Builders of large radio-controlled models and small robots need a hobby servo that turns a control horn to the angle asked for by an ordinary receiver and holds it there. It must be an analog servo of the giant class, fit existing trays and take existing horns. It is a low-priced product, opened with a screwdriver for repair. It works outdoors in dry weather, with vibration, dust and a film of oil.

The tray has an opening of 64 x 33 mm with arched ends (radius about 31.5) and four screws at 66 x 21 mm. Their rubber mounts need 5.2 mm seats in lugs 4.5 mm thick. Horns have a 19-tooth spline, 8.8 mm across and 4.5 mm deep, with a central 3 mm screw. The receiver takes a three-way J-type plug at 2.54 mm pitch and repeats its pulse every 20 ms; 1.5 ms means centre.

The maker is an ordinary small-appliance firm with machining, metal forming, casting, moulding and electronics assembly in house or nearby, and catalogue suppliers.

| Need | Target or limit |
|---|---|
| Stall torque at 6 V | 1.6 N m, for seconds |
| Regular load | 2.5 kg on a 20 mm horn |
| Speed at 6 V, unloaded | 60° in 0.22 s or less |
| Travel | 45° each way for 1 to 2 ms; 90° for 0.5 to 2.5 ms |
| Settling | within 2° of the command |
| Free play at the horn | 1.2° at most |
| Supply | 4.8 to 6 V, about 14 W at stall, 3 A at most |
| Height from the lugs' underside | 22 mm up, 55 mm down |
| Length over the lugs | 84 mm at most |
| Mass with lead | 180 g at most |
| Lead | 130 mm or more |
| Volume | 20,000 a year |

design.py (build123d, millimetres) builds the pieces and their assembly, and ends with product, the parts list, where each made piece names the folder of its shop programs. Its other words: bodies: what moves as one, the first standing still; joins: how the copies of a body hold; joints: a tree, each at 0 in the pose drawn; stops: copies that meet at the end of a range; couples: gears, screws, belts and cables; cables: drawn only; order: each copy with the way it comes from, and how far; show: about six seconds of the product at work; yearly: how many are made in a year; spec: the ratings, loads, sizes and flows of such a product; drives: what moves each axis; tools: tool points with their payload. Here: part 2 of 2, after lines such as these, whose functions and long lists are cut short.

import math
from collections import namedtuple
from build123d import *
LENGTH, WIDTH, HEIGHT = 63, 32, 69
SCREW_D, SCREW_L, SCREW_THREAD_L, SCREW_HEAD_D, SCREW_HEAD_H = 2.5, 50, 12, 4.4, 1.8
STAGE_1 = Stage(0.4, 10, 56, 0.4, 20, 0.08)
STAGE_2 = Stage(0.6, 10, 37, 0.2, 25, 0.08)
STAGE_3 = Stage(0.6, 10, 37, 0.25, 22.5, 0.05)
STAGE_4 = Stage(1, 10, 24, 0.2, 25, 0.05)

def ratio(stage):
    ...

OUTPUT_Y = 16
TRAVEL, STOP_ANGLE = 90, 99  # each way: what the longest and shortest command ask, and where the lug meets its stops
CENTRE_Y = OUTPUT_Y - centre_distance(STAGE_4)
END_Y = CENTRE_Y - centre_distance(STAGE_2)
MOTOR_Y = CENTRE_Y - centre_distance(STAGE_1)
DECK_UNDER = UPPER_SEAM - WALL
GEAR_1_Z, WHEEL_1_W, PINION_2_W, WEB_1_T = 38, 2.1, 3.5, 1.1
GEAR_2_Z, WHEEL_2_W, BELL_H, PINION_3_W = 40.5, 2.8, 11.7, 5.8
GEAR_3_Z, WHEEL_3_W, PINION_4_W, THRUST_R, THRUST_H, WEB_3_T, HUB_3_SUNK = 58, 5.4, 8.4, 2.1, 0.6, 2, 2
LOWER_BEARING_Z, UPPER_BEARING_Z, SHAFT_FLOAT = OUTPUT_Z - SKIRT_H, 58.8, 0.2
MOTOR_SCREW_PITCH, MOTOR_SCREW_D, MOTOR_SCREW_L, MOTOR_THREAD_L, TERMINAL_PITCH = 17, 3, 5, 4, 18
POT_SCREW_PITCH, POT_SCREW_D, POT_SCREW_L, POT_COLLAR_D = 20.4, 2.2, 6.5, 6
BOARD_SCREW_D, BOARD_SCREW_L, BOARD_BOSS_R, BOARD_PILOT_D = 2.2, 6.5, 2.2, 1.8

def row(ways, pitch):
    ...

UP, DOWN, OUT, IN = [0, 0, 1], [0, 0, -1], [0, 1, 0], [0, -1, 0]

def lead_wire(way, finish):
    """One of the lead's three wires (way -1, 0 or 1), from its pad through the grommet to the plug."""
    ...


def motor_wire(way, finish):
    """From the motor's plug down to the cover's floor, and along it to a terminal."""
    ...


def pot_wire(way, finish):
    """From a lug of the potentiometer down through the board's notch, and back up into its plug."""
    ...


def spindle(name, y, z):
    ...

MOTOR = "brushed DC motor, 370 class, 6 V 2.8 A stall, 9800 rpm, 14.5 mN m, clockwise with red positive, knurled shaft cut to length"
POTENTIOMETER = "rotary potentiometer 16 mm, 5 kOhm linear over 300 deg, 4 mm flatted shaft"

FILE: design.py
BEARING = "ball bearing 689, 9 x 17 x 4"

product = {
    "name": "Analog servo",
    "yearly": 20000,
    "pieces": {
        "Top case": {"folder": "top_case", "material": "PA6-GF30", "finish": "black plastic"},
        "Middle case": {"folder": "middle_case", "material": "PA6-GF30", "finish": "black plastic"},
        "Bottom cover": {"folder": "bottom_cover", "material": "PA6-GF30", "finish": "black plastic"},
        "First gear": {"folder": "first_gear", "material": "acetal (POM)", "finish": "white plastic"},
        "Second gear": {"folder": "second_gear", "material": "PA6-GF30", "finish": "white plastic"},
        "Third gear": {"folder": "third_gear", "material": "PBT-GF30", "finish": "white plastic"},
        "Output gear": {"folder": "output_gear", "material": "PA6-GF30", "finish": "white plastic"},
        "Pinion": {"folder": "pinion", "material": "brass C360", "finish": "brass"},
        "Label": {"folder": "label", "material": "PET", "finish": "white plastic"},
        "Grommet": {"folder": "grommet", "material": "rubber NBR", "finish": "black rubber"},
        "Control board": {"folder": "control_board", "material": "FR4", "finish": "green plastic"},
        # Each bought unit is named by its main material; a bearing's balls, cage and shields count with its outer ring
        "Motor can": {"bought": MOTOR, "material": "steel", "finish": "zinc steel", "grams": 35,
                      "threads": [{"male": False, "d": MOTOR_SCREW_D, "pitch": 0.5, "from": [x, 0, 0], "to": [x, 0, -MOTOR_THREAD_L]} for x in row(2, MOTOR_SCREW_PITCH)]},
        "Motor rotor": {"bought": MOTOR, "material": "steel", "finish": "copper", "grams": 17},
        "Potentiometer": {"bought": POTENTIOMETER, "material": "steel", "finish": "zinc steel", "grams": 4.5},
        "Potentiometer shaft": {"bought": POTENTIOMETER, "material": "brass", "finish": "brass", "grams": 2.5},
        "Bearing inner ring": {"bought": BEARING, "material": "bearing steel 100Cr6", "finish": "steel", "grams": 1.2},
        "Bearing outer ring": {"bought": BEARING, "material": "bearing steel 100Cr6", "finish": "steel", "grams": 2.3},
        "Centre pin": {"bought": "hardened dowel pin ISO 8734 2.5 x 24", "material": "bearing steel 100Cr6", "finish": "steel"},
        "End pin": {"bought": "hardened dowel pin ISO 8734 2.5 x 18", "material": "bearing steel 100Cr6", "finish": "steel"},
        "Case screw": {"bought": "thread-forming pan head screw for plastics 2.5 x 50, cross recess", "material": "steel", "finish": "zinc steel",
                       "threads": [{"male": True, "d": SCREW_D, "pitch": -1.12, "from": [0, 0, SCREW_THREAD_L - SCREW_L], "to": [0, 0, -SCREW_L]}]},
        "Motor screw": {"bought": "ISO7045 M3x5"},
        "Potentiometer screw": {"bought": "thread-forming collar head screw for plastics 2.2 x 6.5, cross recess", "material": "steel", "finish": "zinc steel",
                                "threads": [{"male": True, "d": POT_SCREW_D, "pitch": -0.98, "from": [0, 0, 0], "to": [0, 0, -POT_SCREW_L]}]},
        "Board screw": {"bought": "thread-forming pan head screw for plastics 2.2 x 6.5, cross recess", "material": "steel", "finish": "zinc steel",
                        "threads": [{"male": True, "d": BOARD_SCREW_D, "pitch": -0.98, "from": [0, 0, 0], "to": [0, 0, -BOARD_SCREW_L]}]},
        "Motor socket": {"bought": "JST XH header B2B-XH-A, 2 ways, 3 A", "material": "PA6", "finish": "white plastic", "grams": 0.3},
        "Motor plug": {"bought": "JST XH plug XHP-2 with crimp contacts, 3 A", "material": "PA6", "finish": "white plastic", "grams": 0.3},
        "Potentiometer socket": {"bought": "JST PH header B3B-PH-K, 3 ways, 2 A", "material": "PA6", "finish": "white plastic", "grams": 0.2},
        "Potentiometer plug": {"bought": "JST PH plug PHR-3 with crimp contacts, 2 A", "material": "PA6", "finish": "white plastic", "grams": 0.2},
        "Lead plug": {"bought": "servo plug, J type, 3 ways at 2.54, 6 V 3 A", "material": "PA6", "finish": "black plastic", "grams": 0.6},
    },
    "bodies": {
        "case": ["Middle case-1"],
        "output": ["Output gear-1", "Bearing outer ring-1", "Bearing inner ring-2", "Potentiometer shaft-1"],
        "third gear": ["Third gear-1"],
        "second gear": ["Second gear-1"],
        "first gear": ["First gear-1"],
        "rotor": ["Motor rotor-1", "Pinion-1"],
    },
    "joins": [
        ["Pinion-1", "Motor rotor-1", "press"],
        # Crush ribs grip the pins' lower ends and the bearings' outer rings; the pins' upper ends and the inner rings slide
        ["Centre pin-1", "Middle case-1", "press"],
        ["End pin-1", "Middle case-1", "press"],
        ["Bearing outer ring-1", "Output gear-1", "press"],
        ["Bearing outer ring-2", "Top case-1", "press"],
        ["Potentiometer shaft-1", "Output gear-1", "press"],
        ["Motor socket-1", "Control board-1", "solder"],
        ["Potentiometer socket-1", "Control board-1", "solder"],
        # The plugs hold by their sprung contacts and a friction detent, and pull off by hand
        ["Motor plug-1", "Motor socket-1", "press"],
        ["Potentiometer plug-1", "Potentiometer socket-1", "press"],
        ["Label-1", "Top case-1", "glue"],  # self-adhesive
    ],
    "joints": [
        {**spindle("output", OUTPUT_Y, UPPER_BEARING_Z), "range": [-TRAVEL, TRAVEL]},
        spindle("third gear", CENTRE_Y, GEAR_3_Z - WHEEL_3_W),
        spindle("second gear", END_Y, GEAR_2_Z + BELL_H),
        spindle("first gear", CENTRE_Y, GEAR_1_Z + WHEEL_1_W),
        spindle("rotor", MOTOR_Y, DECK_UNDER),
    ],
    "stops": [{"joint": "output", "at": end, "between": ["Output gear-1", "Top case-1"]} for end in (-STOP_ANGLE, STOP_ANGLE)],
    "couples": [
        {"follows": "third gear", "drive": "output", "ratio": -ratio(STAGE_4), "between": ["Third gear-1", "Output gear-1"]},
        {"follows": "second gear", "drive": "third gear", "ratio": -ratio(STAGE_3), "between": ["Second gear-1", "Third gear-1"]},
        {"follows": "first gear", "drive": "second gear", "ratio": -ratio(STAGE_2), "between": ["First gear-1", "Second gear-1"]},
        {"follows": "rotor", "drive": "first gear", "ratio": -ratio(STAGE_1), "between": ["Pinion-1", "First gear-1"]},
    ],
    # At stall the bridge passes 2.6 A for 92% of each frame: 12 mN m x 184 x 0.73 = 1.6 N m, and a third of that is rated; 9800 rpm / 184 = 320 deg/s
    "drives": [{"joint": "output", "by": ["Motor can-1", "Motor rotor-1"], "rated": 0.5, "peak": 1.6, "speed": 320, "brake": False}],
    "tools": [{"on": "Output gear-1", "at": [0, OUTPUT_Y, HEIGHT], "payload_kg": 2.5}],  # the rated torque on a 20 mm horn
    # Supply: 4.8 to 6 V from the receiver, 2.6 A at stall, by the red and black wires (22 AWG) to J1; U3 makes 3.3 V, 5 mA, for the loop.
    # Command: pulses of 0.5 to 2.5 ms for -90 to 90 degrees (1 to 2 ms: -45 to 45) by the white wire to J1 and U2. With no pulses the bridge is off.
    # Motor: MOSFET bridge Q3 to Q6 (12 A) by J2 (3 A) and two wires of 24 AWG. There is no brake and no stop button; stall is allowed for seconds only.
    # Potentiometer: 3.3 V and ground by J3 and two wires of 28 AWG; its wiper, which rises as the output turns anticlockwise, by the third to U1.
    "cables": [
        lead_wire(-1, "black plastic"), lead_wire(0, "red plastic"), lead_wire(1, "white plastic"),
        motor_wire(1, "red plastic"), motor_wire(-1, "black plastic"),
        pot_wire(-1, "red plastic"), pot_wire(0, "yellow plastic"), pot_wire(1, "green plastic"),
    ],
    "order": [
        {"put": ["Middle case-1"]},
        {"group": "motor", "steps": [{"put": ["Motor can-1", "Motor rotor-1"]}, {"put": ["Pinion-1"], "from": UP, "travel": 8}]},
        {"put": ["@motor"], "from": DOWN, "travel": 42},
        {"put": ["Motor screw-1", "Motor screw-2"], "from": UP, "travel": 15},
        {"put": ["Potentiometer-1", "Potentiometer shaft-1"], "from": DOWN, "travel": 55},
        {"put": ["Potentiometer screw-1", "Potentiometer screw-2"], "from": DOWN, "travel": 35},
        # Deck up: each bearing is first pressed by its outer ring into the piece that carries it, and then slides on by its inner ring
        {"put": ["Centre pin-1", "End pin-1"], "from": UP, "travel": 22},
        {"put": ["First gear-1"], "from": UP, "travel": 26},
        {"put": ["Second gear-1"], "from": UP, "travel": 24},
        {"group": "output", "steps": [{"put": ["Output gear-1"]}, {"put": ["Bearing inner ring-1", "Bearing outer ring-1"], "from": DOWN, "travel": 8}]},
        {"put": ["@output"], "from": UP, "travel": 22},  # with the potentiometer at mid travel
        {"put": ["Third gear-1"], "from": UP, "travel": 28},  # teeth and pins are then greased
        {"group": "top", "steps": [{"put": ["Top case-1"]}, {"put": ["Bearing inner ring-2", "Bearing outer ring-2"], "from": DOWN, "travel": 28}]},
        {"put": ["@top"], "from": UP, "travel": 35},
        # Turned over, with the top case in a nest
        {"group": "board", "steps": [{"put": ["Control board-1"]}, {"put": ["Motor socket-1", "Potentiometer socket-1"], "from": DOWN, "travel": 8}]},
        {"put": ["@board"], "from": DOWN, "travel": 25},
        {"put": ["Board screw-1", "Board screw-2"], "from": DOWN, "travel": 25},
        {"put": ["Motor plug-1", "Potentiometer plug-1"], "from": DOWN, "travel": 20},
        # The lead is crimped into its plug, threaded through the grommet and soldered to the board beforehand; all three come in together
        {"put": ["Grommet-1"], "from": DOWN, "travel": 10},
        {"put": ["Lead plug-1"], "from": UP, "travel": 10},
        # Neutral is now set with the board's trimmer, under a command of 1.5 ms
        {"put": ["Bottom cover-1"], "from": DOWN, "travel": 22},
        {"put": [f"Case screw-{k}" for k in (1, 2, 3, 4)], "from": DOWN, "travel": 55},
        {"put": ["Label-1"], "from": UP, "travel": 10},
    ],
    "show": [
        {"move": {"output": 85}, "seconds": 1.2},
        {"move": {"output": -85}, "seconds": 2},
        {"move": {"output": 45}, "seconds": 1.4},
        {"move": {"output": -45}, "seconds": 0.9},
        {"move": {"output": 0}, "seconds": 0.7},
    ],
    "spec": {"grams": 158, "size": [None, None, HEIGHT], "volts": 6, "watts": 14, "loads": [{"joint": "output", "newton_metres": 1.6}]},
}
